We mow terraced farm slopes under contract. On banks too steep to stand on, our crews still cut by hand from a rope. We want a small radio-controlled mower for these banks, pressed to the ground by propeller thrust and running on four wheels. We would build five a year for our own use.

It must climb a strip and then move sideways to the next without turning its body, because turning tears the turf. The operator stands 10 m away with eye protection, and nobody else comes near. The ground is stony, so the cutter should hold as little energy as the job allows. A stop on the machine must be reachable without passing a hand over a propeller. Work is in dry weather at 5 to 35 °C, with sun, dew and clippings. Batteries must suit our 14.8 V chargers.

Our workshop is a small prototype shop. One technician assembles with hand tools, there is no money for moulds, and we can't cut fibre composites ourselves.

| Need | Target or limit |
|---|---|
| Slope, climbing and crossing | up to 60° |
| Working thrust | 20 N |
| Mass, ready to work | 3.3 kg at most |
| Plan size, in any working position | 420 × 420 mm at most |
| Height, in any working position | 330 mm at most |
| Travel speed | 0.12 m/s at least |
| Cut | 180 mm wide at least, 45 to 65 mm above ground |
| Running time | 0.38 h at a mean draw of 250 W |
| Parts and outside work | 1,500 euros per machine at most |

# The design

**What a 60° bank asks**

1. I size at the mass limit. 3.3 kg weighs 32.4 N, which on 60° splits into 28.0 N downhill and 16.2 N into the ground. Without thrust the tyres would need a friction of 1.73, which grass won't give.

2. The thrust leans uphill. Straight down, 20 N brings the friction needed to 28.0 / 36.2 = 0.77. Leaned by 20°, it presses with 18.8 N and carries 6.8 N of the downhill load: 21.2 / 35.0 = 0.61. That is worth one tilt axis.

3. The thrust also stops the machine tipping. With the mass about 110 mm up (estimated), the tipping moment is 28.0 × 0.11 = 3.1 N m. Weight alone resists with 16.2 × 0.12 = 1.9 N m. Thrust adds 18.8 × 0.12 + 6.8 × 0.145 = 3.2 N m. Each lower wheel then carries about 13 N, and 8 N along the slope.

**Going sideways without turning**

4. The body always faces uphill and the wheels steer by 90° each way, so one tilt axis serves both climbing and crossing. Roller (mecanum) wheels would save four steering servos, but each grips only along its 45° roller. The friction needed would rise to 0.61 × 1.41 = 0.86.

5. Each wheel stands under its steering axis, so its load has no lever to turn the fork. Twisting the tyre on the spot takes about 13 × 0.61 × 0.01 = 0.08 N m, against 0.8 N m lasting from a 25 kg cm servo.

6. A continuous-rotation servo drives each wheel directly. Climbing takes 21.2 × 0.03 / 4 = 0.16 N m per wheel, or 0.32 if only two grip; the servo is taken at 0.5 lasting. At 305°/s a 60 mm tyre runs at 0.16 m/s.

7. The cost aim decides the steering bearings: there are none besides those in the servo. The 8 N side load acts 85 mm below the end of the servo's bearing boss, so the output bearings take at least 0.68 N m. A separate kingpin would relieve them, at the price of four more housings and bearing sets.

**Thrust inside 420 mm**

8. Two propellers run on one axis, in opposite directions so that their torques cancel. Ideal power for 20 N over a 328 mm disc is 20^1.5 / √(2 × 1.2 × 0.0845) = 199 W. Two side by side along the tilt axis, within 420 mm, could be only 210 mm each and would need 219 W.

9. Two 4006 outrunners of 620 rpm per volt drive them without gears. Their controllers allow 15 A lasting, so 2 × 15 × 14.8 = 444 W go in, and 45% must come out as ideal thrust power. This is tight.

10. The truss is four 10 mm square carbon tubes, 60 × 44 mm apart, with the lower propeller turning between the lower and upper pairs. If the lower pair alone carried 20 N over the 283 mm between yokes, stress at the bolt holes would be about 6 MPa. The firm can't cut composites, so all tubes come ready machined.

11. Two servos tilt the truss, one at each end. The thrust line crosses their axis and gives no moment. The truss's 0.45 kg (estimated), 50 mm above the axis, gives 0.22 N m against 0.8 from each servo.

12. At 21° the lower tubes meet the pedestals, so a runaway servo stalls on its own pedestal. The lower propeller sits on a 5 mm spacer and clears the side rails by 10 mm in the working travel and 8 mm at the stop.

**A cutter for stony ground**

13. A 2.4 mm nylon cord sweeps 200 mm at about 8,800 rpm on 14.8 V and holds about 1.5 J, or 2 J on a full pack (16.8 V). A steel blade of 200 × 20 × 2 mm would hold 89 J. The cord runs 56 mm above ground and passes 22 mm from the swivelling drive servos' cases.

14. The cutter uses a third motor of the same type, on the same seat. That leaves one spare to stock and one seat to cut.

**A flat deck instead of a chassis**

15. The deck is 3 mm acrylic, laser-cut, stiffened by carbon tubes bolted round its edge. A folded metal tray would need several bends and still need the same openings. Nuts on the acrylic have 8 mm flanges to spread their load.

16. The side tubes are relieved by 2.8 mm, because the steering servos' lugs reach 2.5 mm into their width. Two 5 mm carbon rails stand on printed posts along the sides.

**Power and the stop**

17. A four-cell 6.5 Ah pack feeds a plug, a solid-state main switch, an 80 A fuse and a distribution hub. From there run three motor controllers and a 7.4 V regulator for the ten servos. The receiver and its microcontroller have their own 5 V supply, so a dip on the servo rail doesn't reset them.

18. The latching stop button opens the main switch. It stands beside the rear left corner and stays about 20 mm outside the propeller discs in plan, even with the truss leaning its way.

19. Drive leads hang in 79 mm loops on the outboard side, where full steering takes 70. The upper motor's leads are tied along the truss tubes and round the far X plate, so no free stretch reaches a blade.

**Making five a year**

- Printed in PETG: wheels, pedestals, yokes, X plates, posts, box, holders, and the cutter base, which lies against a warm motor seat. No moulds are needed, and sockets and stops come in one piece.
- Laser-cut: deck, motor seats and wheel brackets. The brackets are bent once and tapped.
- Turned from bar: cord head and propeller spacer.
- Made as an FR4 circuit board: the controller board, which commands the servos. It is to be lacquered against dew, with its sockets masked.
- Bought: servos, horns, motors, propellers, tyres, tubes, electrics.
- Nearly every screw is M3, for one technician with hand tools.

**Assembly and service**

1. Bolt steering servos, tubes, posts, stop button and plug cradle to the deck, and glue the rails into the posts.
2. Add pedestals, cutter motor, box base and electrics.
3. Fit forks and wheels, then tilt servos and yokes. Plug in all ten servos and close the box.
4. Slide the lower tubes through the yokes, bolt them, and add the lower motor and propeller.
5. Add one X plate, the upper tubes with their motor, and the other X plate.
6. Tie the leads, then fit the upper propeller, cord head, cord and battery.

The cord is rewoven by hand. The truss comes apart by its bolts, in the reverse order, and the battery comes out once its strap is open.

**Check against the brief**

The model that follows doesn't have the propeller guard, the skids or the safety line's fixings yet. All of them hold up its release.

| Target | Verdict |
|---|---|
| 60° slope | To be tested: needs friction of 0.61 on grass, also with dew; if the tyres' 0.5 mm tread slips, they need deeper lugs |
| 20 N thrust | To be tested: needs 45% overall efficiency, with the guard in the airflow; if it falls short, larger motors and controllers are needed |
| 3.3 kg | To be tested: the parts and wires add up to about 3.2 kg, before the guard, the skids and the line's fixings |
| 420 × 420 mm | To be checked with the guard, which may add 21 mm a side: 377 × 374 mm without it, truss leaning both ways |
| 330 mm high | To be checked with the guard, which may add 39 mm: 291 mm without it, at full lean |
| 0.12 m/s | Met by rating: 0.16 free, about 0.14 climbing |
| Cut | Met with a fresh cord: 200 mm wide, 56 mm high. It isn't fed, so it must be renewed before each end has lost 10 mm |
| 0.38 h at 250 W | Missed: 96 Wh / 250 W = 0.385 h only by emptying the pack, or 0.31 h with a fifth of the charge left. Mowing at a steady 20 N may take 40 A with the cutter and servos (estimated), or 592 W, which leaves 0.16 h at most. At that draw 0.38 h needs 225 Wh, a pack of about 1.45 kg, which breaks the mass limit. Question to the buyer: may the crew change packs every eight minutes, with a fifth of the charge left? |
| 14.8 V | Met: four lithium cells of 3.7 V give 14.8 V |
| Sideways without turning | Met for the body, which keeps its heading while the wheels steer by 90°. Each tyre twists on the spot, though: if a trial shows torn turf, the wheels must steer while rolling |
| Little energy in the cutter | Met: at 14.8 V about 1.5 J in the cord and 4 J in its head and rotor, against 89 J in a steel blade alone |
| Stop within reach | Missed until a guard shields the hand: the button is about 20 mm outside the discs, which is little for a whole hand |
| Sun, dew, clippings | To be tested: black parts warm in the sun, and the box isn't sealed. PLA softens near 60 °C, which black parts can reach, so they are printed in PETG, which softens near 80 °C, and the board is to be lacquered. The propellers draw clippings up past the open motors, whose vents may need mesh. The cutter base also takes motor heat: if it nears 80 °C under load, it must be aluminium |
| 1,500 euros | Not costed: the parts list has to be priced before release. Served by servo-borne wheels, a shared motor type and no moulds |

**What stays open**

- Propellers and cord run open. That saves mass, but relies on the operator's distance; lift the machine only with the stop pressed. Whether the cord needs a skirt against thrown stones is still to be worked out. A light guard on the truss must keep fingers off both propellers from above and from the sides, also at the stop button; only about 0.1 kg is left for it, the skids and the safety line's fixings together. Its frame and mesh have to be worked out within that mass and without choking the airflow; until then this protection is missed. Underneath, the 8 mm over the rails leave the guard no room, so hands stay out from below until both propellers stand still. That is only a rule: the guard also needs a net under the lower propeller, and the room for it must be designed before release.
- There are no brakes. The stop, or a lost signal, also ends the thrust, so on a steep bank the machine will slide, and may tip over if a wheel catches. A safety line from the front of the frame to a self-locking spring reel above the bank must hold it; its fixings have to be sized for the jerk, and until then this hold is missed. The reel must follow the strips, or the machine would swing sideways on the line; it is moved only while the machine stands on level ground.
- The wheel brackets end 10 mm above ground and will catch on stones. Sloped skids on their feet must carry them over, and reach under the drive servos, whose leads hang 15 mm above ground. Their slope, height and fixing need a trial, and until then crossing stony ground is missed.
- The servo bearings at the wheels and tilt axis are the parts I expect to wear first. Nothing shows yet that the steering ones last under 0.68 N m: the maker's rating or an endurance run has to settle it, or kingpins must be added.

design.py (build123d, millimetres) builds the pieces and their assembly, and ends with product, the parts list, where each made piece names the folder of its shop programs. Its other words: bodies: what moves as one, the first standing still; joins: how the copies of a body hold; joints: a tree, each at 0 in the pose drawn; holds_by: the pair that keeps a setting, or hand, or load; stops: copies that meet at the end of a range; rolls: how it runs on the floor; cables: drawn only; order: each copy with the way it comes from, and how far; show: about six seconds of the product at work; along: threaded on before the wire is fixed; in_place: wound, tied or threaded where it sits; carries: the load of its use; yearly: how many are made in a year; spec: the ratings, loads, sizes and flows of such a product; drives: what moves each axis. Part 1 of 3:

FILE: design.py
"""Propeller-stabilised slope mower: four steered wheels, two coaxial propellers on a tilting truss, a cord cutter."""

import math

from build123d import *


# Fasteners
M3, M3_PITCH, M3_TAP_DRILL = 3, 0.5, 2.5
M3_CLOSE, M3_CLEAR = 3.2, 3.4  # drilled holes; printed and laser-cut holes
TAPPING_D, TAPPING_PILOT = 2.9, 2.3
NUT_FLANGE, NUT_H = 8, 4  # the nuts on the acrylic deck spread their load by a flange
PRINT_PLAY, SAW_PLAY, LEAD_IN = 0.4, 0.5, 0.5

# Chassis
CHASSIS_X, CHASSIS_Y = 290, 305
DECK_Z, DECK_T = 90, 3
DECK_TOP = DECK_Z + DECK_T
SPINE_HALF, CROSS_HALF = 33, 24
WINDOW_X, WINDOW_Y, WINDOW_R = 114, 101, 10
SHELF_Y = 75  # the arm under the battery is wider by more than the strap's slots take from it
SPARE_HOLES = [(50, -10), (50, 10)]
TUBE, TUBE_BORE, TUBE_R = 10, 8, 0.5  # pultruded carbon
SIDE_X, END_Y = (CHASSIS_X - TUBE) / 2, (CHASSIS_Y - TUBE) / 2
END_TUBE_L = CHASSIS_X - 2 * TUBE - SAW_PLAY
RELIEF_L, RELIEF_DEPTH, RELIEF_R = 24, 2.8, 2  # room for the steering servo's outer lug
RAIL_X, RAIL_H, RAIL_D, RAIL_WALL, RAIL_L = 127, 37.5, 5, 1, 289
POST_W, POST_WALL, POST_TOP, POST_STEM, POST_HEAD_L = 10, 2, 2, 4, 10
POST_RECESS, POST_RECESS_Z = (7.5, 18, 1), 22.5

# Standard-size servo: case 40 x 20, lug holes on 49 x 10, 25-tooth spline with an M3 thread
SERVO_L, SERVO_W, SERVO_NOSE = 40, 20, 10
SERVO_MID = SERVO_L / 2 - SERVO_NOSE
LUG_L, LUG_W, LUG_T, LUG_HOLE, LUG_PITCH = 55, 18.5, 2.5, 4.2, (49, 10)
LUG_HOLES = [(SERVO_MID + i * LUG_PITCH[0] / 2, j * LUG_PITCH[1] / 2) for i in (-1, 1) for j in (-1, 1)]
SERVO_TOP, SERVO_BOSS, SERVO_SEAM, SERVO_CAP = 6.5, 8, 5.5, 4.5
SERVO_DEEP, DRIVE_DEEP, LEAD_INSET = 32, 28.5, 3.5
SERVO_CUTOUT = (SERVO_L + 0.6, SERVO_W + 0.6)
LABEL, LABEL_X = (7.5, 16.5, 0.3), 23.5  # recess for the type plate
SPLINE_TEETH, SPLINE_D, SPLINE_ROOT, SPLINE_L, SPLINE_END, OUTPUT_D = 25, 5.9, 5.3, 3.5, 12.5, 6
HORN_D, HORN_T, HORN_HUB_D, HORN_PCD = 20, 2.5, 8.2, 14
HORN_FACE = SPLINE_END + HORN_T

# Steering forks and wheels
STEER_X, STEER_Y, STEER_RANGE = 120, 130, 90
WHEEL_D, WHEEL_W, RIM_D, RIM_BORE, WEB_T = 60, 20, 48, 45, 3
WEB_HOLES, WEB_HOLE_D, WEB_PCD = 6, 10.5, 31
TREAD_NOTCHES, TREAD_GROOVES, TREAD_DEPTH = 60, (-4, 0, 4), 0.5
WHEEL_ANGLES = (41, 2, 2, 41)
BRACKET_W, BRACKET_T, BRACKET_R, BRACKET_FOOT, BRACKET_EYE = 30, 3, 4, 20, 6.5
BRACKET_BACK = WHEEL_W / 2 + HORN_FACE
FORK_Z = DECK_TOP - HORN_FACE
AXLE_DROP = FORK_Z - WHEEL_D / 2

# Tilt axis and truss; truss heights count from the tilt axis
TILT_Z, TILT = 145, 20
TILT_STOP = TILT + 1  # a lower tube lands on a pedestal's ear with the lower blade 8 clear of the rail
EAR_REACH, EAR_T, EAR_TOP, DRIVER_HOLE = 33, 8, (25, 66), 6.5
CREST_LAP, CREST_R, CREST_PLAY = 5, 1, 0.2  # the rising tube meets the other pedestal's crest just after, so that each servo stalls on its own pedestal
PEDESTAL_Y, PEDESTAL_W, PEDESTAL_DEEP, PEDESTAL_BASE, TOWER_W, TOWER_H = 124, 48, 24, 21, 25, 71
PEDESTAL_GUSSET = 4
PEDESTAL_BOLTS = [(x, y) for x in (-19.5, 19.5) for y in (5, 19)]
YOKE_Y = PEDESTAL_Y + LUG_T + HORN_FACE
YOKE_T, YOKE_R, YOKE_SADDLE = 5, 15, 20.5
TRUSS_L, TRUSS_W, TRUSS_H, TRUSS_MID = 366, 60, 44, 45
LOWER_Z, UPPER_Z = TRUSS_MID - TRUSS_H / 2, TRUSS_MID + TRUSS_H / 2
SOCKET, SOCKET_R, SOCKET_T, X_ARM_W = 16, 3, 8, 10
X_BOLT_Y = (TRUSS_L - SOCKET_T) / 2
SEAT_L, SEAT_T, SEAT_BOLT_Y, SEAT_EYE = 44, 3, 16, 10
LOWER_MOTOR_Z, UPPER_MOTOR_Z = LOWER_Z - TUBE / 2, UPPER_Z + TUBE / 2 + SEAT_T

# Outrunner 4006: M3 on a 25 circle below; 4 mm pilot and two M3 at 12 for the propeller
MOTOR_D, MOTOR_H, MOTOR_PCD, MOTOR_FLOOR, MOTOR_SHAFT = 44, 23.5, 25, 3.5, 4
RING_Z, RING_H, RING_WALL = 7, 9, 0.7
STATOR_D, STATOR_H, STATOR_TEETH, MAGNETS, BEARING_TUBE = 40, 6, 18, 22, 12
BEARING_D, BEARING_W, BEARING_Z = 9, 4, (1, 11.5)  # size 684
BELL_HUB_D, BELL_SPOKES, BELL_THREAD, PILOT_L = 17, 5, 6, 2
PILOT_HOLE, PILOT_DEEP = 4.1, 2.2
MOTOR_LEAD = (0, 24, 3.7)
VENT_D, VENT_PCD, SIDE_VENT = 8, 29, (11, 2)
PROP_SCREWS, PROP_HUB = 12, (26, 14, 3)
UPPER_PROP_ANGLE, LOWER_PROP_ANGLE = 13, -21
SPACER_T = 5  # lifts the lower propeller clear of the seat bolts, and its tips 10 clear of the rails in the working travel
# Blade of the 13 x 5.5 propeller: radius, chord, angle, thickness, high edge across and up
BLADE = [(9, 12, 0, 2.4, 6, 1.5), (16, 13, 8, 2.6, 6.5, 1.8), (24, 20, 20, 2.6, 7.5, 2.6), (34, 29, 23, 2.4, 9, 3), (46, 32, 21, 2.2, 10, 3),
         (65, 30, 17, 1.9, 10, 3), (90, 26, 14, 1.6, 9.5, 3), (120, 21, 10.5, 1.3, 8, 2.3), (143, 16.5, 9, 1.1, 6, 1),
         (156, 12, 8, 0.9, 3.5, -0.8), (164, 4, 8, 0.6, 0, -3)]

# Cutter: the robot mows with an orange nylon cord, which runs open below the deck's windows; it is of one length and isn't fed, so no knife trims it.
# Its motor, seat and head hang under the middle of the deck's spine
CUTTER_BASE_T, CUTTER_AIR_GAP = 3, 2
HEAD_D, HEAD_H, HEAD_EDGE, HEAD_FLANGE, CORD_LEVEL = 30, 10, 0.5, 3, 4.5
HEAD_POCKET_D, WELL_PITCH, CORD_HOLE, EYELET_R, CORD_BEND, CORD_WRAP = 6.5, 13, 2.8, 1.5, 4.8, 79
CORD_D, CORD_L, CORD_ANGLE = 2.4, 200, 49

# Supply and controls
BATTERY, BATTERY_AT = (45, 170, 33), (-79, 5)
STRAP_W, STRAP_T, STRAP_SLOT, STRAP_TAIL = 25, 3, (27, 3.6), (9, 13)
TIE_W, TIE_T, TIE_SLOT = 3.5, 1, (2.5, 5)
ESC, ESC_X, ESC_Y, ESC_LEAD_Z, ESC_TIE_Y = (30, 58, 12), 18, 55, 5, 64
PHASE_SLOT = (11, 6)  # the cutter's phases pass through the deck
SPLITTER, TAPE = (54, 18, 7), (30, 18, 1.5)
BRANCH_PLUG, BRANCH_DEPTH, BRANCH_PITCH = (10.2, 15, 5.2), 5, 5  # XT30
BRANCH_GRIP = 0.04
PLUG, PLUG_PITCH, PLUG_L, SOCKET_L, SHEATH = (10, 21), 10.9, 22, 28, (12.6, 14, 23.6)  # XT90 pair on edge
PLUG_AT = (-52, 144, 116)  # its mating face, over the far end tube, with finger room on both sides
CRADLE_WALL, CRADLE_H, CRADLE_FOOT, CRADLE_BOLTS, CRADLE_TUNNEL = 2.5, 29, (38, 3), 29, 8
CRADLE_W, CRADLE_Y = SHEATH[0] + PRINT_PLAY + 2 * CRADLE_WALL, PLUG_AT[1] - SOCKET_L + SHEATH[1] / 2
SWITCH, SWITCH_AT = (16, 45, 19), (-44.5, 47.5)
BUTTON_AT, BUTTON_THREAD, BUTTON_HEAD, BUTTON_DEEP, BUTTON_TRAVEL = (-120, 168, 94), 16, 24, 28, 3  # 16 mm panel hole
HOLDER_L, HOLDER_PANEL, HOLDER_HALF, HOLDER_BOLTS = 28, 4, 13, (7, 21)
FUSE, FUSE_AT, FUSE_BOLT, FUSE_CAP = (16, 36, 20), (-42, -76), (-27, -90), 7
BOX, BOX_AT, BOX_WALL, BOX_R = (68, 135, 35), (89, 7.5), 2, 2
BOX_BOSSES, BOX_BOSS_D = (44, 125), 7
BOX_BOLTS = [(x, y - BOX_AT[1]) for x in (-19, 19) for y in (-14, 14)]
GATE_L, GATE_Y, GATE_HIGH, NOTCH = 110, -6, 31, (1.8, 4.7)  # the leads pass the inner wall in a comb, one to a notch
BOARD, BOARD_Y, BOARD_HOLES, BOARD_LIFT = (60, 90, 1.6), -13.5, (52, 82), 6.4
SERVO_SOCKETS = sorted((-8, j * (11 + 7 * k)) for j in (-1, 1) for k in range(5))  # on the board
SUPPLY_TERMINAL, LOGIC_SOCKET, RADIO_SOCKET = (-21, 0), (25, -31.5), (12, 38)  # on the board
TERMINAL_PITCH, TERMINAL_ENTRY = 6.35, 6
SOCKET_PITCH, LOGIC_PITCH, RADIO_PITCH = 2.54, 3, 2  # Molex KK 254, Molex Micro-Fit and JST PH: a series for each supply
RECEIVER, RECEIVER_Y, RECEIVER_PINS = (40, 22, 12), 44.5, (-5, -4)
THROTTLE_CHANNELS, PPM_CHANNEL = (5, 3, 6), 9  # the channels stand side by side along X, PPM last, each with signal, plus and ground along Y
BOARD_Z = DECK_TOP + BOX_WALL + BOARD_LIFT
THROTTLE_NOTCHES, LOGIC_NOTCH = [RECEIVER_Y + RECEIVER_PINS[1] + 3.5 * k for k in (-1, 0, 1)], -57  # along the box
SERVO_WIRE, PHASE_WIRE, ESC_WIRE, MAIN_WIRE = 1.3, 3, 3.5, 5.5
PHASE_ROOM, UNDER_NUT = PHASE_WIRE + 0.2, 9  # the room of the phases under a tie, and how far they dip below a socket's nut
LOWER_TIES_Y, SLEEVE_TIES_Y, END_TIE_Y, ARM_TIE_R = (110, 122), (80, 115), 158, 19
SLEEVE, SLEEVE_Y = (12, 70, 6), 98  # over the bullet connectors of the upper motor
LEAD_TIE_X, LEAD_TIE, LEAD_ROOM, SERVO_TIE_Y = 102, (11, 10.6), 2.2, 38  # hold each drive lead at both ends of its loop
LOOM_TIES_Y, LOOM_ROOM = (-56, 50), 8  # hold the servo leads down on the regulator and the cutter's controller
STRIP_TIE, FRONT_TIE_AT, REAR_TIE_X = (6, LEAD_TIE[1]), (48, 137), -76  # hold them again on the deck's end strips

ON_FLOOR = (Align.CENTER, Align.CENTER, Align.MIN)
HANGING = (Align.CENTER, Align.CENTER, Align.MAX)
CORNERS = {"rear right": (-1, -1), "front right": (1, -1), "front left": (1, 1), "rear left": (-1, 1)}


def grid(width, length):
    return [(i * width / 2, j * length / 2) for i, j in CORNERS.values()]


def circle_of(diameter, count, start=0):
    return [(diameter / 2 * math.cos(a), diameter / 2 * math.sin(a)) for a in (math.radians(start + 360 * k / count) for k in range(count))]


FRAME_BOLTS = [(-SIDE_X, 0), (SIDE_X, 0), (0, -END_Y), (0, END_Y)]
CORNER_BOLTS, POST_BOLTS = grid(2 * SIDE_X, 2 * END_Y), grid(2 * RAIL_X, 2 * END_Y)
HORN_HOLES, MOTOR_HOLES, PROP_HOLES = circle_of(HORN_PCD, 4), circle_of(MOTOR_PCD, 4, 45), circle_of(PROP_SCREWS, 2)
SEAT_BOLTS = grid(TRUSS_W, 2 * SEAT_BOLT_Y)
BUTTON_BOLTS = [(BUTTON_AT[0] + x, END_Y) for x in HOLDER_BOLTS]
PLUG_BOLTS = [(PLUG_AT[0] + i * CRADLE_BOLTS / 2, CRADLE_Y) for i in (-1, 1)]
STRIP_TIES = [(x, j * y) for x, y in (FRONT_TIE_AT, (REAR_TIE_X, WINDOW_Y + STRIP_TIE[0] / 2)) for j in (-1, 1)]
WELLS = circle_of(WELL_PITCH, 2, 90)
ARM_SLOPE = math.degrees(math.atan2(TRUSS_H, TRUSS_W))


# ---------------------------------------------------------------- chassis

def make_deck():
    with BuildPart() as deck:
        with BuildSketch():
            RectangleRounded(CHASSIS_X, CHASSIS_Y, 1)
            for corner, (i, j) in CORNERS.items():
                start = SHELF_Y if corner == "rear left" else CROSS_HALF
                with Locations((i * (WINDOW_X + SPINE_HALF) / 2, j * (WINDOW_Y + start) / 2)):
                    RectangleRounded(WINDOW_X - SPINE_HALF, WINDOW_Y - start, WINDOW_R, mode=Mode.SUBTRACT)
            with Locations(grid(2 * (STEER_X - SERVO_MID), 2 * STEER_Y)):
                RectangleRounded(*SERVO_CUTOUT, 1, mode=Mode.SUBTRACT)
                with GridLocations(*LUG_PITCH, 2, 2):
                    Circle(M3_CLEAR / 2, mode=Mode.SUBTRACT)
            with Locations([(BATTERY_AT[0] + i * (BATTERY[0] + STRAP_T) / 2, BATTERY_AT[1]) for i in (-1, 1)]):
                SlotOverall(*STRAP_SLOT, rotation=90, mode=Mode.SUBTRACT)
            with Locations((ESC_X, ESC_Y + ESC[1] / 2 + 3 * PHASE_WIRE - 0.5)):
                RectangleRounded(*PHASE_SLOT, 2, mode=Mode.SUBTRACT)
            with Locations((-ESC_X - (ESC[0] + TIE_T) / 2, ESC_TIE_Y)):
                RectangleRounded(*TIE_SLOT, 0.5, mode=Mode.SUBTRACT)
            with Locations([(0, y) for y in (-ESC_TIE_Y, ESC_TIE_Y, *LOOM_TIES_Y)]):  # ties of the speed controllers and the loom
                RectangleRounded(2 * ESC_X - ESC[0], TIE_SLOT[1], 0.5, mode=Mode.SUBTRACT)
            with Locations(grid(2 * LEAD_TIE_X, 2 * (WINDOW_Y + LEAD_TIE[0]) + TIE_SLOT[0])):
                RectangleRounded(*TIE_SLOT[::-1], 0.5, mode=Mode.SUBTRACT)
            strip_slots = [(x, y + j * (STRIP_TIE[0] + TIE_SLOT[0]) / 2) for x, y in STRIP_TIES for j in (-1, 1)]
            with Locations([(x, y) for x, y in strip_slots if abs(y) > WINDOW_Y]):  # the rear ties pass through a window on their other side
                RectangleRounded(*TIE_SLOT[::-1], 0.5, mode=Mode.SUBTRACT)
            pedestal_bolts = [(x, j * (PEDESTAL_Y - y)) for x, y in PEDESTAL_BOLTS for j in (-1, 1)]
            box_bolts = [(BOX_AT[0] + x, BOX_AT[1] + y) for x, y in BOX_BOLTS]
            with Locations(FRAME_BOLTS + CORNER_BOLTS + POST_BOLTS + pedestal_bolts + box_bolts + SEAT_BOLTS + [FUSE_BOLT]
                           + BUTTON_BOLTS + PLUG_BOLTS + SPARE_HOLES):
                Circle(M3_CLEAR / 2, mode=Mode.SUBTRACT)
        extrude(amount=DECK_T)
    return deck.part


def square_tube(length, upright_holes, level_holes=()):
    """A tube along Y about the origin, with bolt holes along Z and along X."""
    with BuildPart() as tube:
        with BuildSketch(Plane.XZ):
            RectangleRounded(TUBE, TUBE, TUBE_R)
            Circle(TUBE_BORE / 2, mode=Mode.SUBTRACT)
        extrude(amount=length / 2, both=True)
        with Locations([(0, y) for y in upright_holes]):
            Cylinder(M3_CLOSE / 2, 2 * TUBE, mode=Mode.SUBTRACT)
        for y in level_holes:
            with Locations((0, y)):
                Cylinder(M3_CLOSE / 2, 2 * TUBE, rotation=(0, 90, 0), mode=Mode.SUBTRACT)
    return tube.part


SIDE_HOLES, END_HOLES, SEAT_HOLES = (-END_Y, 0, END_Y), (-RAIL_X, 0, RAIL_X), (-SEAT_BOLT_Y, SEAT_BOLT_Y)
CROSS_HOLES, SOCKET_HOLES = (-X_BOLT_Y, X_BOLT_Y), (-YOKE_Y - SOCKET_T / 2, YOKE_Y + SOCKET_T / 2)


def make_side_tube():
    with BuildPart() as tube:
        add(square_tube(CHASSIS_Y, SIDE_HOLES))
        with BuildSketch():
            with Locations([(TUBE - RELIEF_DEPTH, j * STEER_Y) for j in (-1, 1)]):
                RectangleRounded(TUBE, RELIEF_L, RELIEF_R)
        extrude(amount=TUBE, both=True, mode=Mode.SUBTRACT)
    return tube.part


def make_end_tube():
    return square_tube(END_TUBE_L, END_HOLES)


def make_far_end_tube():
    """With two more holes for the stop button's holder"""
    return square_tube(END_TUBE_L, [*END_HOLES, *(x for x, _ in BUTTON_BOLTS)])


def make_rail_post():
    """Stands on the deck astride the end tube; +Y is toward the middle of the robot."""
    back = TUBE / 2 + POST_WALL
    with BuildPart() as post:
        with BuildSketch(Plane.YZ):
            Rectangle(2 * back, TUBE + POST_TOP, align=(Align.CENTER, Align.MIN))
            with Locations((back, 0)):
                Rectangle(POST_STEM, RAIL_H, align=(Align.MAX, Align.MIN))
            Rectangle(TUBE + PRINT_PLAY, TUBE, align=(Align.CENTER, Align.MIN), mode=Mode.SUBTRACT)
        extrude(amount=POST_W / 2, both=True)
        with BuildSketch(Plane.XZ.offset(POST_STEM - back)):
            with Locations((0, RAIL_H)):
                Circle(POST_W / 2)
        extrude(amount=-POST_HEAD_L)
        with BuildSketch(Plane.XZ.offset(POST_STEM - back)):
            with Locations((0, POST_RECESS_Z)):
                Rectangle(*POST_RECESS[:2])
        extrude(amount=-POST_RECESS[2], taper=45, mode=Mode.SUBTRACT)
        with Locations((0, 0, RAIL_H)):
            Cylinder((RAIL_D + PRINT_PLAY) / 2, 4 * POST_HEAD_L, rotation=(90, 0, 0), mode=Mode.SUBTRACT)
        with Locations((0, 0, TUBE + POST_TOP)):
            Hole(M3_CLEAR / 2, POST_TOP)
    return post.part


def make_rail():
    with BuildPart() as rail:
        with BuildSketch(Plane.XZ):
            Circle(RAIL_D / 2)
            Circle(RAIL_D / 2 - RAIL_WALL, mode=Mode.SUBTRACT)
        extrude(amount=RAIL_L / 2, both=True)
    return rail.part


# ---------------------------------------------------------------- servos: the output is along +Z, the lugs' outer face at z = 0

def servo_section(low, high):
    with BuildPart() as section:
        with BuildSketch(Plane.XY.offset(low)):
            with Locations((SERVO_MID, 0)):
                RectangleRounded(SERVO_L, SERVO_W, 1.5)
        extrude(amount=high - low)
    return section.part


def make_servo_case():
    """Gear case with the lugs and the boss of the output bearing."""
    with BuildPart() as case:
        add(servo_section(-SERVO_SEAM, SERVO_TOP))
        chamfer(case.edges().group_by(Axis.Z)[-1], 0.8)
        with BuildSketch(Plane.XY.offset(SERVO_TOP)):
            with Locations((LABEL_X, 0)):
                RectangleRounded(*LABEL[:2], 1)
        extrude(amount=-LABEL[2], mode=Mode.SUBTRACT)
        with BuildSketch():
            with Locations((SERVO_MID, 0)):
                RectangleRounded(LUG_L, LUG_W, 2)
            with Locations(LUG_HOLES):
                Circle(LUG_HOLE / 2, mode=Mode.SUBTRACT)
        extrude(amount=-LUG_T)
        with BuildSketch():
            Circle(7)
            with Locations((9, 0)):
                Circle(5)
        extrude(amount=SERVO_BOSS)
        Cylinder(OUTPUT_D / 2 + 0.03, SERVO_BOSS, align=ON_FLOOR, mode=Mode.SUBTRACT)
    return case.part


def make_servo_middle():
    """Aluminium middle case round the motor and the potentiometer."""
    return servo_section(SERVO_CAP - SERVO_DEEP, -SERVO_SEAM)


def servo_cap(deep):
    """End cap over the circuit board, with the heads of the four long case screws."""
    with BuildPart() as cap:
        add(servo_section(-deep, SERVO_CAP - deep))
        chamfer(cap.edges().group_by(Axis.Z)[0], 0.6)
        with Locations([(SERVO_MID + x, y, -deep) for x, y in grid(SERVO_L - 5.6, SERVO_W - 5.6)]):
            Cylinder(2, 1.6, align=ON_FLOOR, mode=Mode.SUBTRACT)
            with Locations((0, 0, 0.4)):
                Cylinder(1.6, 1.2, align=ON_FLOOR)
                Box(2, 0.5, 0.8, align=ON_FLOOR, mode=Mode.SUBTRACT)
                Box(0.5, 2, 0.8, align=ON_FLOOR, mode=Mode.SUBTRACT)
    return cap.part


def make_servo_cap():
    return servo_cap(SERVO_DEEP)


def make_drive_servo_case():
    with BuildPart() as case:
        add(make_servo_case())
        add(servo_section(SERVO_CAP - DRIVE_DEEP, -SERVO_SEAM))
        add(servo_cap(DRIVE_DEEP))
    return case.part


def spline_points(play=0.0):
    tips, roots = circle_of(SPLINE_D + play, SPLINE_TEETH), circle_of(SPLINE_ROOT + play, SPLINE_TEETH, 180 / SPLINE_TEETH)
    return [point for pair in zip(tips, roots) for point in pair]


def make_servo_output():
    with BuildPart() as output:
        Cylinder(OUTPUT_D / 2, SPLINE_END - SPLINE_L - 0.3, align=ON_FLOOR)
        with BuildSketch(Plane.XY.offset(SPLINE_END)):
            Polygon(*spline_points(), align=None)
        extrude(amount=-SPLINE_L - 0.3)
        with Locations((0, 0, SPLINE_END)):
            Hole(M3 / 2, 7)
    return output.part


def make_disc_horn():
    """Its outer face is at z = 0."""
    with BuildPart() as horn:
        Cylinder(HORN_D / 2, HORN_T, align=HANGING)
        chamfer(horn.edges().filter_by(GeomType.CIRCLE), 0.3)
        Cylinder(HORN_HUB_D / 2, HORN_T + SPLINE_L, align=HANGING)
        with BuildSketch(Plane.XY.offset(-HORN_T)):
            Polygon(*spline_points(0.04), align=None)
        extrude(amount=-SPLINE_L, mode=Mode.SUBTRACT)
        Hole(M3_CLOSE / 2)
        with Locations(HORN_HOLES):
            Hole(M3 / 2)
    return horn.part


# ---------------------------------------------------------------- forks and wheels

def make_wheel_bracket():
    """The steering axis is Z, the horn's face z = 0; the leg hangs at +Y."""
    outer, drop = BRACKET_R + BRACKET_T, AXLE_DROP + BRACKET_FOOT
    with BuildPart() as bracket:
        with BuildSketch(Plane.YZ):
            with BuildLine():
                FilletPolyline((0, 0), (BRACKET_BACK, 0), (BRACKET_BACK, -drop), radius=outer)
                FilletPolyline((0, -BRACKET_T), (BRACKET_BACK - BRACKET_T, -BRACKET_T), (BRACKET_BACK - BRACKET_T, -drop), radius=BRACKET_R)
                Line((0, 0), (0, -BRACKET_T))
                Line((BRACKET_BACK, -drop), (BRACKET_BACK - BRACKET_T, -drop))
            make_face()
        extrude(amount=BRACKET_W / 2, both=True)
        fillet(bracket.edges().filter_by(Axis.Y).group_by(Axis.Z)[0], BRACKET_R)
        Cylinder(BRACKET_W / 2, BRACKET_T, align=HANGING)
        Hole(BRACKET_EYE / 2, BRACKET_T)
        with PolarLocations(HORN_PCD / 2, 4, 45):
            Hole(M3_CLEAR / 2, BRACKET_T)
        with BuildSketch(Plane((0, BRACKET_BACK, -AXLE_DROP), x_dir=(0, 0, 1), z_dir=(0, -1, 0))):
            with Locations((SERVO_MID, 0)):
                RectangleRounded(*SERVO_CUTOUT, 1)
            with Locations(LUG_HOLES):
                Circle(M3 / 2)
        extrude(amount=BRACKET_T, mode=Mode.SUBTRACT)
    return bracket.part


def make_wheel():
    """A deep dish; the web lies on the horn at z = 0."""
    with BuildPart() as wheel:
        Cylinder(RIM_D / 2, WHEEL_W, align=ON_FLOOR)
        chamfer(wheel.edges().filter_by(GeomType.CIRCLE), 0.4)
        with Locations((0, 0, WEB_T)):
            Cylinder(RIM_BORE / 2, WHEEL_W, align=ON_FLOOR, mode=Mode.SUBTRACT)
        with PolarLocations(WEB_PCD / 2, WEB_HOLES):
            Hole(WEB_HOLE_D / 2)
        with Locations([(0, 0), *HORN_HOLES]):
            Hole(M3_CLEAR / 2)
    return wheel.part


def make_tyre():
    bore, crown = RIM_D / 2 + 0.03, WHEEL_D / 2
    with BuildPart() as tyre:
        with BuildSketch(Plane.XZ) as section:
            with Locations((bore, 0)):
                Rectangle(crown - bore, WHEEL_W, align=(Align.MIN, Align.MIN))
            fillet(section.vertices().group_by(Axis.X)[-1], 2.5)
            with Locations([(crown, WHEEL_W / 2 + z) for z in TREAD_GROOVES]):
                Rectangle(2 * TREAD_DEPTH, 0.8, mode=Mode.SUBTRACT)
        revolve(axis=Axis.Z)
        with Locations((0, 0, 2), (0, 0, WHEEL_W - 2)):
            with PolarLocations(crown, TREAD_NOTCHES):
                Box(2 * TREAD_DEPTH, 0.7, 5, mode=Mode.SUBTRACT)
    return tyre.part


# ---------------------------------------------------------------- tilt axis and truss

def make_pedestal():
    """Stands on the deck; the servo's lugs lie on the face y = 0. A lower tube swings between its ear and its crest."""
    axis, land, side = TILT_Z - DECK_TOP, LOWER_Z - TUBE / 2, (TUBE - TRUSS_W) / 2
    leaning, rising = Location((0, axis), TILT_STOP), Location((0, axis), -TILT_STOP)
    ear = [tuple((leaning * Pos(x, z)).position)[:2] for x, z in ((side + 1, land), (-EAR_REACH, land), (-EAR_REACH, land - EAR_T))]
    crest = [tuple((rising * Pos(side + CREST_PLAY, z)).position)[:2] for z in (land + CREST_LAP, land - 1)]
    with BuildPart() as pedestal:
        with BuildSketch(Plane.XZ) as face:
            Rectangle(PEDESTAL_W, PEDESTAL_BASE, align=(Align.CENTER, Align.MIN))
            Rectangle(TOWER_W, TOWER_H, align=(Align.CENTER, Align.MIN))
            chamfer([v for v in face.vertices() if abs(v.X) < PEDESTAL_W / 2 - 1 and 1 < v.Y < axis], PEDESTAL_GUSSET)
            fillet(face.vertices().group_by(Axis.Y)[-1], 3)
            Polygon((0, ear[-1][1]), (0, TOWER_H), *crest, (crest[-1][0], EAR_TOP[1]), (-EAR_TOP[0], EAR_TOP[1]), *ear, align=None)
            fillet(face.vertices().sort_by(Axis.Y)[-1], CREST_R)
            with Locations((0, axis - SERVO_MID)):
                Rectangle(*SERVO_CUTOUT[::-1], mode=Mode.SUBTRACT)
            with Locations((0, axis + SERVO_NOSE)):  # lets the servo's lead through
                Rectangle(4.5, 3.6, mode=Mode.SUBTRACT)
        extrude(amount=-PEDESTAL_DEEP)
        with BuildSketch(Plane.XZ):
            with Locations([(y, axis - x) for x, y in LUG_HOLES]):
                Circle(TAPPING_PILOT / 2)
        extrude(amount=-10, mode=Mode.SUBTRACT)
        with Locations([(x, y, PEDESTAL_BASE) for x, y in PEDESTAL_BOLTS]):
            Cylinder(M3_CLEAR / 2, PEDESTAL_BASE, align=HANGING, mode=Mode.SUBTRACT)
            Cylinder(DRIVER_HOLE / 2, TOWER_H, align=ON_FLOOR, mode=Mode.SUBTRACT)
    return pedestal.part


def socket_mouths(plate):
    return plate.edges().filter_by(GeomType.LINE).filter_by(lambda edge: math.isclose(edge.length, TUBE + PRINT_PLAY))


def make_yoke():
    """Lies on the horn at z = 0, with the tilt axis along Z and the lower tubes toward +Y."""
    sockets = [(i * TRUSS_W / 2, LOWER_Z) for i in (-1, 1)]
    inner, low = (TRUSS_W - SOCKET) / 2, LOWER_Z - SOCKET / 2
    with BuildPart() as yoke:
        with BuildSketch():
            with BuildLine():
                hub = CenterArc((0, 0), YOKE_R, -90, 80)
                flank = TangentArc(hub @ 1, (inner + 4, low + 1), tangent=hub % 1)
                Polyline(flank @ 1, (inner + 4, LOWER_Z + 3), (inner, LOWER_Z + 3))
                TangentArc((0, YOKE_SADDLE), (inner, LOWER_Z + 3), tangent=(1, 0))
                mirror(about=Plane.YZ)
            make_face()
        extrude(amount=YOKE_T)
        with BuildSketch():
            with Locations(sockets):
                RectangleRounded(SOCKET, SOCKET, SOCKET_R)
        extrude(amount=SOCKET_T)
        with Locations(sockets):
            Box(TUBE + PRINT_PLAY, TUBE + PRINT_PLAY, SOCKET_T, align=ON_FLOOR, mode=Mode.SUBTRACT)
        chamfer(socket_mouths(yoke), LEAD_IN)
        with Locations([(x, y, SOCKET_T / 2) for x, y in sockets]):  # a bolt sets each tube and lets it come out again
            Cylinder(M3_CLEAR / 2, SOCKET, rotation=(90, 0, 0), mode=Mode.SUBTRACT)
        Hole(BRACKET_EYE / 2)
        with Locations(HORN_HOLES):
            Hole(M3_CLEAR / 2)
    return yoke.part


def make_x_plate():
    with BuildPart() as plate:
        with BuildSketch() as outline:
            for angle in (ARM_SLOPE, -ARM_SLOPE):
                Rectangle(math.hypot(TRUSS_W, TRUSS_H), X_ARM_W, rotation=angle)
            fillet([v for v in outline.vertices() if abs(v.X) < 1], 3)
            fillet([v for v in outline.vertices() if abs(v.Y) < 1], 6)
            with GridLocations(TRUSS_W, TRUSS_H, 2, 2):
                RectangleRounded(SOCKET, SOCKET, SOCKET_R)
                Rectangle(TUBE + PRINT_PLAY, TUBE + PRINT_PLAY, mode=Mode.SUBTRACT)
        extrude(amount=SOCKET_T)
        chamfer(socket_mouths(plate), LEAD_IN)
        with Locations([(x, y, SOCKET_T / 2) for x, y in grid(TRUSS_W, TRUSS_H)]):
            Cylinder(M3_CLEAR / 2, SOCKET, rotation=(0, 90, 0), mode=Mode.SUBTRACT)
        with Locations([(x, y, SOCKET_T / 2) for x, y in grid(TRUSS_W - SOCKET - 8, TRUSS_H)]):  # seats of the bolt heads
            Cylinder(3.1, 8, rotation=(0, 90, 0), mode=Mode.SUBTRACT)
    return plate.part


def make_truss_tube():
    return square_tube(TRUSS_L, SEAT_HOLES, CROSS_HOLES)


def make_lower_truss_tube():
    return square_tube(TRUSS_L, SEAT_HOLES + SOCKET_HOLES, CROSS_HOLES)


def make_motor_seat():
    with BuildPart() as seat:
        with BuildSketch():
            RectangleRounded(TRUSS_W + TUBE, SEAT_L, 3)
            Circle(SEAT_EYE / 2, mode=Mode.SUBTRACT)
            with PolarLocations(VENT_PCD / 2, 4):  # in line with the motor's vents
                Circle(VENT_D / 2, mode=Mode.SUBTRACT)
            with Locations(MOTOR_HOLES + SEAT_BOLTS):
                Circle(M3_CLEAR / 2, mode=Mode.SUBTRACT)
        extrude(amount=SEAT_T)
    return seat.part


# ---------------------------------------------------------------- outrunner motor: the base stands on z = 0

def make_motor_base():
    with BuildPart() as base:
        Cylinder(MOTOR_D / 2 - 0.5, RING_Z - 0.5, align=ON_FLOOR)
        with Locations((0, 0, MOTOR_FLOOR)):
            Cylinder(MOTOR_D / 2 - 1.5, RING_Z, align=ON_FLOOR, mode=Mode.SUBTRACT)
        Cylinder(BEARING_TUBE / 2, BEARING_Z[1] + BEARING_W, align=ON_FLOOR)
        with Locations((0, 0, MOTOR_FLOOR)):
            with PolarLocations(MOTOR_D / 2 - 1.5, 5, 150, 300):
                Box(3, *SIDE_VENT, align=ON_FLOOR, mode=Mode.SUBTRACT)
        with Locations(MOTOR_LEAD):
            Box(10, 3.2, 4.4, align=(Align.CENTER, Align.MAX, Align.CENTER))
        with PolarLocations(VENT_PCD / 2, 4):
            Hole(VENT_D / 2)
        with Locations(MOTOR_HOLES):
            Hole(M3 / 2)
        Hole(BEARING_D / 2 - 0.7)
        Cylinder(BEARING_D / 2, BEARING_Z[0] + BEARING_W, align=ON_FLOOR, mode=Mode.SUBTRACT)
        with Locations((0, 0, BEARING_Z[1])):
            Cylinder(BEARING_D / 2, BEARING_W, align=ON_FLOOR, mode=Mode.SUBTRACT)
    return base.part


def make_motor_stator():
    with BuildPart() as stator:
        with BuildSketch(Plane.XY.offset(RING_Z + RING_H / 2)):
            Circle(STATOR_D / 2)
            Circle(STATOR_D / 2 - 1, mode=Mode.SUBTRACT)
            with PolarLocations(STATOR_D / 2, STATOR_TEETH, 180 / STATOR_TEETH):
                Rectangle(4, 1.6, mode=Mode.SUBTRACT)
            with PolarLocations(14.5, STATOR_TEETH):
                Rectangle(10, 2)
            Circle(10.5)
            Circle(BEARING_TUBE / 2, mode=Mode.SUBTRACT)
        extrude(amount=STATOR_H / 2, both=True)
        with Locations((0, 0, RING_Z + RING_H / 2)):
            with PolarLocations(15, STATOR_TEETH):
                Box(7, 3.6, STATOR_H + 2.4)
    return stator.part


def make_motor_bearing():
    with BuildPart() as bearing:
        Cylinder(BEARING_D / 2, BEARING_W, align=ON_FLOOR)
        Hole(MOTOR_SHAFT / 2 + 0.02)
    return bearing.part


def make_motor_ring():
    """Steel flux ring with its magnets."""
    bore = MOTOR_D / 2 - RING_WALL
    with BuildPart() as ring:
        with BuildSketch(Plane.XY.offset(RING_Z)):
            Circle(MOTOR_D / 2)
            Circle(bore, mode=Mode.SUBTRACT)
        extrude(amount=RING_H)
        with Locations((0, 0, RING_Z + RING_H / 2)):
            with PolarLocations(bore - 0.45, MAGNETS):
                Box(1.2, 4.4, STATOR_H)
    return ring.part


def make_motor_bell():
    """Spoked bell with its shaft and circlip."""
    shaft, hub, rim, low = MOTOR_SHAFT / 2, BELL_HUB_D / 2, MOTOR_D / 2, RING_Z + RING_H
    top_bearing = BEARING_Z[1] + BEARING_W
    with BuildPart() as bell:
        with BuildSketch(Plane.XZ):
            Polygon((0, 0.3), (2.8, 0.3), (2.8, BEARING_Z[0] - 0.05), (shaft, BEARING_Z[0] - 0.05), (shaft, top_bearing), (2.8, top_bearing),
                    (2.8, low + 0.5), (hub, low + 0.5), (hub, MOTOR_H - 2), (rim - 2, low + 0.2), (rim - 2, low), (rim, low), (rim, low + 0.8),
                    (hub, MOTOR_H), (shaft, MOTOR_H), (shaft, MOTOR_H + PILOT_L), (0, MOTOR_H + PILOT_L), align=None)
        revolve(axis=Axis.Z)
        with BuildSketch(Plane.XY.offset(low)):
            Circle(rim - 2.5)
            Circle(hub + 0.5, mode=Mode.SUBTRACT)
            with PolarLocations(rim / 2, BELL_SPOKES, 3):
                Rectangle(rim, 4, mode=Mode.SUBTRACT)
        extrude(amount=MOTOR_H, mode=Mode.SUBTRACT)
        with Locations([(x, y, MOTOR_H) for x, y in PROP_HOLES]):
            Hole(M3 / 2, BELL_THREAD)
    return bell.part


def aerofoil(chord, angle, thick, across, up, hand):
    """A cambered blade section that blows upward: the low edge is the round, leading one, and the convex side faces the deck."""
    cos, sin, points = math.cos(math.radians(angle)), math.sin(math.radians(angle)), []
    for turn in (k * math.pi / 6 for k in range(12)):
        part = (1 - math.cos(turn)) / 2
        along, lift = part * chord, thick / 2 * math.sin(turn) * (0.65 + 0.6 * part) - chord * angle / 110 * part * (1 - part)
        points.append((hand * (across - along * cos - lift * sin), up - along * sin + lift * cos))
    return points


def propeller(hand):
    with BuildPart() as blade:
        for radius, *row in BLADE:
            with BuildSketch(Plane.YZ.offset(radius)):
                points = aerofoil(*row, hand)
                with BuildLine():
                    Spline(*points[:7])
                    Spline(*points[6:], points[0])
                make_face()
        loft()
    with BuildPart() as prop:
        with BuildSketch():
            RectangleRounded(*PROP_HUB[:2], 1)
        extrude(amount=PROP_HUB[2])
        with PolarLocations(0, 2):
            add(blade.part)
        Hole(PILOT_HOLE / 2)
        with Locations(PROP_HOLES):
            Hole(M3_CLOSE / 2)
    return prop.part


def make_upper_propeller():
    return propeller(-1)


def make_lower_propeller():
    return propeller(1)


def make_propeller_spacer():
    """Takes the bell's pilot at z = 0 and hands it on to the propeller."""
    with BuildPart() as spacer:
        Cylinder(BELL_HUB_D / 2, SPACER_T, align=ON_FLOOR)
        Cylinder(MOTOR_SHAFT / 2, SPACER_T + PILOT_L, align=ON_FLOOR)
        chamfer(spacer.edges().group_by(Axis.Z)[-1], HEAD_EDGE)
        Cylinder(PILOT_HOLE / 2, PILOT_DEEP, align=ON_FLOOR, mode=Mode.SUBTRACT)
        with Locations(PROP_HOLES):
            Hole(M3_CLOSE / 2)
    return spacer.part


# ---------------------------------------------------------------- cutter

def make_cutter_base():
    """The motor's aluminium seat lies on the two ribs at z = 0, and air reaches its vents between them; the back lies on the deck."""
    with BuildPart() as base:
        with BuildSketch():
            RectangleRounded(TRUSS_W + TUBE, SEAT_L, 3)
            with Locations(SEAT_BOLTS):
                Circle(M3_CLEAR / 2, mode=Mode.SUBTRACT)
        extrude(amount=CUTTER_BASE_T)
        Box(TRUSS_W - TUBE, SEAT_L, CUTTER_AIR_GAP, align=ON_FLOOR, mode=Mode.SUBTRACT)
    return base.part


def make_cord_head():
    """Sits on the bell's pilot at z = 0. The cord lies over the bridge between two wells and leaves each by a rounded eyelet: its four bends hold it."""
    rim, bore = HEAD_D / 2, CORD_HOLE / 2
    with BuildPart() as head:
        Cylinder(rim, HEAD_H, align=ON_FLOOR)
        chamfer(head.edges().sort_by(Axis.Z)[0], HEAD_EDGE)
        with Locations([(x, y, HEAD_H) for x, y in WELLS]):
            Hole(HEAD_POCKET_D / 2, HEAD_H - HEAD_FLANGE)
        fillet(head.edges().group_by(Axis.Z)[-1], EYELET_R)
        Cylinder(PILOT_HOLE / 2, PILOT_DEEP, align=ON_FLOOR, mode=Mode.SUBTRACT)
        with Locations([(x, y, HEAD_H) for x, y in PROP_HOLES]):
            CounterBoreHole(M3_CLOSE / 2, HEAD_POCKET_D / 2, HEAD_H - HEAD_FLANGE)
        with BuildSketch(Plane.XY.offset(CORD_LEVEL)):
            with BuildLine():
                FilletPolyline((bore, WELL_PITCH / 2), (bore, rim), (bore + 2 * EYELET_R, rim), radius=EYELET_R)
                Polyline((bore + 2 * EYELET_R, rim), (bore + 2 * EYELET_R, rim + 1), (0, rim + 1), (0, WELL_PITCH / 2), (bore, WELL_PITCH / 2))
            make_face()
            mirror(about=Plane.XZ)
        revolve(axis=Axis((0, 0, CORD_LEVEL), (0, 1, 0)), mode=Mode.SUBTRACT)
    return head.part


def make_cord():
    """Both ends are pushed into the wells and pulled out through the eyelets by hand."""
    foot = 2 * CORD_BEND * math.sin(math.radians(CORD_WRAP))
    with BuildPart() as cord:
        with BuildLine(Plane.YZ):
            arm = Line((-CORD_L / 2, 0), (-foot, 0))
            for wrap in (CORD_WRAP, -2 * CORD_WRAP, CORD_WRAP):
                arm = JernArc(arm @ 1, arm % 1, CORD_BEND, wrap)
            Line(arm @ 1, (CORD_L / 2, 0))
        with BuildSketch(Plane.XZ.offset(CORD_L / 2)):
            Circle(CORD_D / 2)
        sweep()
    return cord.part


# ---------------------------------------------------------------- control box

def make_box_base():
    """Floor of the box, with the board's standoffs and the comb that closes the opening round the leads."""
    inner = (BOX[0] - 2 * BOX_WALL - 2 * PRINT_PLAY, BOX[1] - 2 * BOX_WALL - 2 * PRINT_PLAY)
    standoffs = [(x, BOARD_Y + y) for x, y in grid(*BOARD_HOLES)]
    with BuildPart() as base:
        with BuildSketch():
            RectangleRounded(*inner, 1)
            with Locations(BOX_BOLTS + grid(*BOX_BOSSES)):
                Circle(M3_CLEAR / 2, mode=Mode.SUBTRACT)
        extrude(amount=BOX_WALL)
        with Locations((-BOX[0] / 2, GATE_Y)):
            Box(BOX_WALL + 2 * PRINT_PLAY, GATE_L - PRINT_PLAY, GATE_HIGH - PRINT_PLAY / 2, align=(Align.MIN, Align.CENTER, Align.MIN))
        with BuildSketch(Plane.YZ.offset(-BOX[0] / 2)):
            with Locations([(y, GATE_HIGH) for y in [BOARD_Y + y for _, y in SERVO_SOCKETS] + THROTTLE_NOTCHES + [LOGIC_NOTCH]]):
                Rectangle(*NOTCH, align=(Align.CENTER, Align.MAX))
            with Locations((BOARD_Y + SUPPLY_TERMINAL[1], BOX_WALL + BOARD_LIFT + BOARD[2] + TERMINAL_ENTRY)):
                with GridLocations(TERMINAL_PITCH, 1, 2, 1):
                    Circle((ESC_WIRE + PRINT_PLAY) / 2)
        extrude(amount=BOX_WALL + 2 * PRINT_PLAY, mode=Mode.SUBTRACT)
        with Locations(standoffs):
            Cylinder(BOX_BOSS_D / 2, BOX_WALL + BOARD_LIFT, align=ON_FLOOR)
        with Locations([(x, y, BOX_WALL + BOARD_LIFT) for x, y in standoffs]):
            Hole(TAPPING_PILOT / 2)
    return base.part


def make_box_cover():
    with BuildPart() as cover:
        with BuildSketch():
            RectangleRounded(*BOX[:2], BOX_R)
        extrude(amount=BOX[2])
        chamfer(cover.edges().group_by(Axis.Z)[-1], 0.6)
        Box(BOX[0] - 2 * BOX_WALL, BOX[1] - 2 * BOX_WALL, BOX[2] - BOX_WALL, align=ON_FLOOR, mode=Mode.SUBTRACT)
        with BuildSketch(Plane.XY.offset(BOX_WALL)):
            with GridLocations(*BOX_BOSSES, 2, 2):
                RectangleRounded(BOX_BOSS_D, BOX_BOSS_D, 0.4)
        extrude(amount=BOX[2] - 2 * BOX_WALL)
        with Locations([(x, y, BOX_WALL) for x, y in grid(*BOX_BOSSES)]):
            Cylinder(TAPPING_PILOT / 2, 10, align=ON_FLOOR, mode=Mode.SUBTRACT)
        with Locations((-BOX[0] / 2, GATE_Y)):
            Box(2 * BOX_WALL + 1, GATE_L, GATE_HIGH, align=ON_FLOOR, mode=Mode.SUBTRACT)
    return cover.part


def make_controller_board():
    with BuildPart() as board:
        with BuildSketch():
            RectangleRounded(*BOARD[:2], 2)
            with GridLocations(*BOARD_HOLES, 2, 2):
                Circle(M3_CLOSE / 2, mode=Mode.SUBTRACT)
        extrude(amount=BOARD[2])
    return board.part


# ---------------------------------------------------------------- holders of the battery socket and the stop button

def make_socket_cradle():
    """Stands on the deck. The socket's sheath lies between two lips, which take the push and pull of the plug; a tie keeps it down."""
    length, floor = SHEATH[1] + PRINT_PLAY + 2 * CRADLE_WALL, PLUG_AT[2] - DECK_TOP - SHEATH[2] / 2
    with BuildPart() as cradle:
        with BuildSketch():
            RectangleRounded(CRADLE_FOOT[0], length, 2)
            with GridLocations(CRADLE_BOLTS, 1, 2, 1):
                Circle(M3_CLEAR / 2, mode=Mode.SUBTRACT)
        extrude(amount=CRADLE_FOOT[1])
        Box(CRADLE_W, length, CRADLE_H, align=ON_FLOOR)
        with Locations((0, 0, floor)):
            Box(SHEATH[0] + PRINT_PLAY, SHEATH[1] + PRINT_PLAY, CRADLE_H, align=ON_FLOOR, mode=Mode.SUBTRACT)
            Box(PLUG[0] + PRINT_PLAY, length, CRADLE_H, align=ON_FLOOR, mode=Mode.SUBTRACT)
        with Locations((0, 0, CRADLE_TUNNEL)):
            Box(CRADLE_W, TIE_SLOT[1], TIE_SLOT[0], align=HANGING, mode=Mode.SUBTRACT)
            with GridLocations(CRADLE_W, 1, 2, 1):
                Box(CRADLE_W - SHEATH[0], TIE_SLOT[1], CRADLE_H, align=ON_FLOOR, mode=Mode.SUBTRACT)
    return cradle.part

def make_button_holder():
    """Bolted on top of the far end tube, whose middle is y = 0; the panel's face is x = 0, and a roof keeps the rain off the contacts."""
    y, z, wall = BUTTON_AT[1] - END_Y, BUTTON_AT[2] - DECK_TOP, (TUBE + PRINT_PLAY) / 2
    outer, top = y + HOLDER_HALF, z + HOLDER_HALF
    with BuildPart() as holder:
        with BuildSketch(Plane.YZ):
            Polygon((-TUBE / 2, TUBE), (wall, TUBE), (wall, 0), (wall + HOLDER_PANEL, 0), (wall + HOLDER_PANEL, top - POST_TOP),
                    (outer, top - POST_TOP), (outer, top), (-TUBE / 2, TUBE + HOLDER_PANEL), align=None)
        extrude(amount=HOLDER_L)
        with BuildSketch(Plane.YZ) as panel:
            with Locations((wall, z)):
                Rectangle(outer - wall, 2 * HOLDER_HALF, align=(Align.MIN, Align.CENTER))
            fillet(panel.vertices().group_by(Axis.Y)[0], 5)
            with Locations((y, z)):
                Circle((BUTTON_THREAD + PRINT_PLAY) / 2, mode=Mode.SUBTRACT)
        extrude(amount=HOLDER_PANEL)
        with Locations([(x, 0, TUBE + HOLDER_PANEL) for x in HOLDER_BOLTS]):
            Hole(M3_CLEAR / 2, HOLDER_PANEL)
    return holder.part


# ---------------------------------------------------------------- bought electrics

def rounded_block(size, radius):
    with BuildPart() as block:
        Box(*size, align=ON_FLOOR)
        fillet(block.edges(), radius)
    return block.part


def make_battery():
    return rounded_block(BATTERY, 3)


def make_speed_controller():
    """Shrink-wrapped, with the fins of its heat sink bare on top."""
    with BuildPart() as controller:
        add(rounded_block(ESC, 2))
        with Locations((0, 0, ESC[2])):
            with GridLocations(3, 1, 7, 1):
                Box(1.5, ESC[1] - 22, 2.5, align=HANGING, mode=Mode.SUBTRACT)
    return controller.part


def make_power_splitter():
    """Potted, with four sockets in its sides."""
    with BuildPart() as splitter:
        add(rounded_block(SPLITTER, 0.6))
        with Locations([(x, y, ESC_LEAD_Z - TAPE[2]) for x, y in grid(2 * ESC_X, SPLITTER[1] - BRANCH_DEPTH)]):
            Box(BRANCH_PLUG[0] - BRANCH_GRIP, BRANCH_DEPTH, BRANCH_PLUG[2] - BRANCH_GRIP, mode=Mode.SUBTRACT)
    return splitter.part


def make_branch_plug():
    with BuildPart() as plug:
        Box(*BRANCH_PLUG)
    return plug.part


def make_main_switch():
    return rounded_block(SWITCH, 2)


def make_foam_tape():
    with BuildPart() as tape:
        Box(*TAPE, align=ON_FLOOR)
    return tape.part


def connector_half(length):
    """Its mating face is y = 0, and the sheath over its solder cups lies at +Y."""
    with BuildPart() as half:
        Box(PLUG[0], length, PLUG[1], align=(Align.CENTER, Align.MIN, Align.CENTER))
        chamfer(half.edges().filter_by(Axis.Y).group_by(Axis.Z)[0], 2.5)
        with Locations((0, length - SHEATH[1] / 2)):
            Box(*SHEATH)
        with Locations([(0, 0, j * PLUG_PITCH / 2) for j in (-1, 1)]):
            Cylinder(MAIN_WIRE / 2, 2 * length, rotation=(90, 0, 0), mode=Mode.SUBTRACT)
    return half.part


def make_battery_plug():
    return connector_half(PLUG_L)


def make_battery_socket():
    return connector_half(SOCKET_L)


def make_plug_contact():
    """Pin and socket of one pole as one, mated"""
    with BuildPart() as contact:
        with BuildSketch(Plane.XZ.offset(-PLUG_L)):
            Circle(MAIN_WIRE / 2)
        extrude(amount=PLUG_L + SOCKET_L)
    return contact.part


def make_fuse_holder():
    """A rubber case with a ribbed cap over the fuse at its near end."""
    tab = (FUSE_BOLT[0] - FUSE_AT[0], FUSE_BOLT[1] - FUSE_AT[1])
    with BuildPart() as holder:
        add(rounded_block((FUSE[0] - 1, FUSE[1] - 1, FUSE[2] - 0.5), 3))
        with Locations((0, (FUSE_CAP - FUSE[1]) / 2)):
            add(rounded_block((FUSE[0], FUSE_CAP, FUSE[2]), 3))
        with Locations([(0, -FUSE[1] / 2, FUSE[2] / 2 + 4 * k) for k in (-1, 0, 1)]):
            Box(FUSE[0] - 6, 1.6, 1.5)
        with BuildSketch():
            with Locations((tab[0] - 6, tab[1])):
                RectangleRounded(20, 7, 2)
            with Locations(tab):
                Circle(M3_CLEAR / 2, mode=Mode.SUBTRACT)
        extrude(amount=LUG_T)
    return holder.part


def make_stop_button_body():
    """Its collar lies on the panel at z = 0; behind it are the thread and the contact block."""
    with BuildPart() as body:
        Cylinder(BUTTON_THREAD / 2 + 1.5, 4, align=ON_FLOOR)
        Cylinder(BUTTON_THREAD / 2, 9, align=HANGING)
        Cylinder(BUTTON_THREAD / 2 - 0.8, BUTTON_DEEP, align=HANGING)
        with Locations((0, 0, 4)):
            Hole(5.05, 6 + BUTTON_TRAVEL)
    return body.part


def make_stop_button():
    with BuildPart() as button:
        with Locations((0, 0, 5 + BUTTON_TRAVEL)):
            Cylinder(BUTTON_HEAD / 2, 10, align=ON_FLOOR)
            fillet(button.edges().group_by(Axis.Z)[-1], 4)
            Cylinder(5, 7 + BUTTON_TRAVEL, align=HANGING)
    return button.part


def make_button_nut():
    with BuildPart() as nut:
        with BuildSketch():
            RegularPolygon(BUTTON_THREAD / 2 + 1.5, 8, major_radius=False, rotation=22.5)
            Circle(BUTTON_THREAD / 2, mode=Mode.SUBTRACT)
        extrude(amount=NUT_H)
    return nut.part


def make_lead_sleeve():
    with BuildPart() as sleeve:
        add(rounded_block(SLEEVE, 2))
        with Locations((0, 0, SLEEVE[2] / 2)):
            Box(3 * PHASE_WIRE + 0.4, SLEEVE[1], PHASE_WIRE + 0.4, mode=Mode.SUBTRACT)
    return sleeve.part


def make_receiver():
    with BuildPart() as receiver:
        add(rounded_block(RECEIVER, 1))
        with Locations((*RECEIVER_PINS, RECEIVER[2])):
            Box(26, 9, 3, align=HANGING, mode=Mode.SUBTRACT)
    return receiver.part


def band(inside, width, thick, lock):
    """A closed strap about Y, lying on z = 0 with its inner face; lock is the size of its head or overlap."""
    with BuildPart() as strap:
        with BuildSketch(Plane.XZ):
            with Locations((0, inside[1] / 2)):
                RectangleRounded(inside[0] + 2 * thick, inside[1] + 2 * thick, thick)
                Rectangle(*inside, mode=Mode.SUBTRACT)
        extrude(amount=width / 2, both=True)
        with Locations(((lock[0] - inside[0]) / 2, 0, inside[1])):
            Box(*lock, align=ON_FLOOR)
    return strap.part


def make_battery_strap():
    """Its free end hangs over the outer side."""
    side, top = -BATTERY[0] / 2, BATTERY[2] + DECK_T + 2 * STRAP_T
    with BuildPart() as strap:
        add(band((BATTERY[0], BATTERY[2] + DECK_T), STRAP_W, STRAP_T, (BATTERY[0] - 3, STRAP_W, 2 * STRAP_T)))
        with BuildSketch(Plane.XZ):
            with Locations((side, top - STRAP_TAIL[1])):
                Ellipse(STRAP_TAIL[0] + STRAP_T, STRAP_TAIL[1])
                Ellipse(STRAP_TAIL[0], STRAP_TAIL[1] - STRAP_T, mode=Mode.SUBTRACT)
                Rectangle(top, top, align=(Align.MAX, Align.MIN), mode=Mode.INTERSECT)
        extrude(amount=STRAP_W / 2, both=True)
    return strap.part


def cable_tie(width, height):
    return band((width, height), TIE_W, TIE_T, (4.5, 5, 3.5))


def make_spine_tie():
    return cable_tie(ESC[0], ESC[2] + DECK_T)


def make_phase_tie():
    """Round a speed controller, the deck and the three phases."""
    return cable_tie(ESC[0], ESC[2] + DECK_T + PHASE_ROOM)


def make_loom_tie():
    """Round a speed controller or the regulator, the deck and five servo leads."""
    return cable_tie(ESC[0], ESC[2] + DECK_T + LOOM_ROOM)


def make_strip_tie():
    return cable_tie(*STRIP_TIE)


def make_plug_tie():
    return cable_tie(SHEATH[0], PLUG_AT[2] + SHEATH[2] / 2 - DECK_TOP - CRADLE_TUNNEL)


def make_lead_tie():
    return cable_tie(LEAD_TIE[0], LEAD_TIE[1] + LEAD_ROOM)


def make_servo_tie():
    return cable_tie(SERVO_W, SERVO_L + LEAD_ROOM)


def make_truss_tie():
    return cable_tie(TUBE + PHASE_ROOM, TUBE)


def make_guide_tie():
    return cable_tie(TUBE + UNDER_NUT + PHASE_ROOM, TUBE)


def make_arm_tie():
    return cable_tie(SOCKET_T + PHASE_ROOM + 0.2, X_ARM_W)


def make_sleeve_tie():
    return cable_tie(TUBE + SLEEVE[2], SLEEVE[0])


# ---------------------------------------------------------------- standard fasteners

def button_screw(length):
    """ISO 7380 M3."""
    with BuildPart() as screw:
        with BuildSketch(Plane.XZ):
            with BuildLine():
                Polyline((1.15, 1.65), (0, 1.65), (0, -length), (1.15, -length), (M3 / 2, 0.35 - length), (M3 / 2, 0), (2.85, 0), (2.85, 0.3))
                RadiusArc((2.85, 0.3), (1.15, 1.65), -3.2)
            make_face()
        revolve(axis=Axis.Z)
        with BuildSketch(Plane.XY.offset(1.65)):
            RegularPolygon(1, 6, major_radius=False)
        extrude(amount=-1.1, mode=Mode.SUBTRACT)
    return screw.part


def pan_screw(length, d=M3, head=5.6, tip=0.35):
    """ISO 7045 M3, or a tapping screw with its longer tip."""
    with BuildPart() as screw:
        with BuildSketch(Plane.XZ):
            with BuildLine():
                Polyline((1.5, 2.4), (0, 2.4), (0, -length), (max(d / 2 - tip, 0.3), -length), (d / 2, tip - length),
                         (d / 2, 0), (head / 2, 0), (head / 2, 1.1))
                RadiusArc((head / 2, 1.1), (1.5, 2.4), -1.8)
            make_face()
        revolve(axis=Axis.Z)
        with BuildSketch(Plane.XY.offset(2.4)):
            Rectangle(2.8, 0.7)
            Rectangle(0.7, 2.8)
        extrude(amount=-1.5, mode=Mode.SUBTRACT)
    return screw.part


def make_tapping_screw():
    return pan_screw(9.5, TAPPING_D, 5.5, 2.3)


def make_plain_nut():
    """ISO 4032 M3."""
    with BuildPart() as nut:
        with BuildSketch():
            RegularPolygon(2.75, 6, major_radius=False)
            Circle(M3 / 2, mode=Mode.SUBTRACT)
        extrude(amount=2.4)
    return nut.part


def make_lock_nut():
    """ISO 10511 M3."""
    with BuildPart() as nut:
        add(make_plain_nut())
        Cylinder(2.6, NUT_H, align=ON_FLOOR)
        fillet(nut.edges().group_by(Axis.Z)[-1], 0.5)
        Hole(M3 / 2)
    return nut.part


def flanged(nut):
    with BuildPart() as flange_nut:
        add(nut)
        Cone(NUT_FLANGE / 2, NUT_FLANGE / 2 - 0.5, 0.8, align=ON_FLOOR)
        Hole(M3 / 2)
    return flange_nut.part


# ---------------------------------------------------------------- places

FLIP = Rot(180, 0, 0)
STEERING = [Location(Plane((i * STEER_X, j * STEER_Y, DECK_TOP), x_dir=(-i, 0, 0), z_dir=(0, 0, -1))) for i, j in CORNERS.values()]
FORKS = [Location((i * STEER_X, j * STEER_Y, FORK_Z), (0, 0, 90 + 90 * j)) for i, j in CORNERS.values()]
DRIVES = [fork * Location(Plane((0, BRACKET_BACK, -AXLE_DROP), x_dir=(0, 0, 1), z_dir=(0, -1, 0))) for fork in FORKS]
PEDESTALS = [Rot(0, 0, turn) * Pos(0, -PEDESTAL_Y, DECK_TOP) for turn in (0, 180)]
TILT_SERVOS = [p * Location(Plane((0, -LUG_T, TILT_Z - DECK_TOP), x_dir=(0, 0, -1), z_dir=(0, -1, 0))) for p in PEDESTALS]
TRUSS = Location((0, 0, TILT_Z), (0, -TILT, 0))
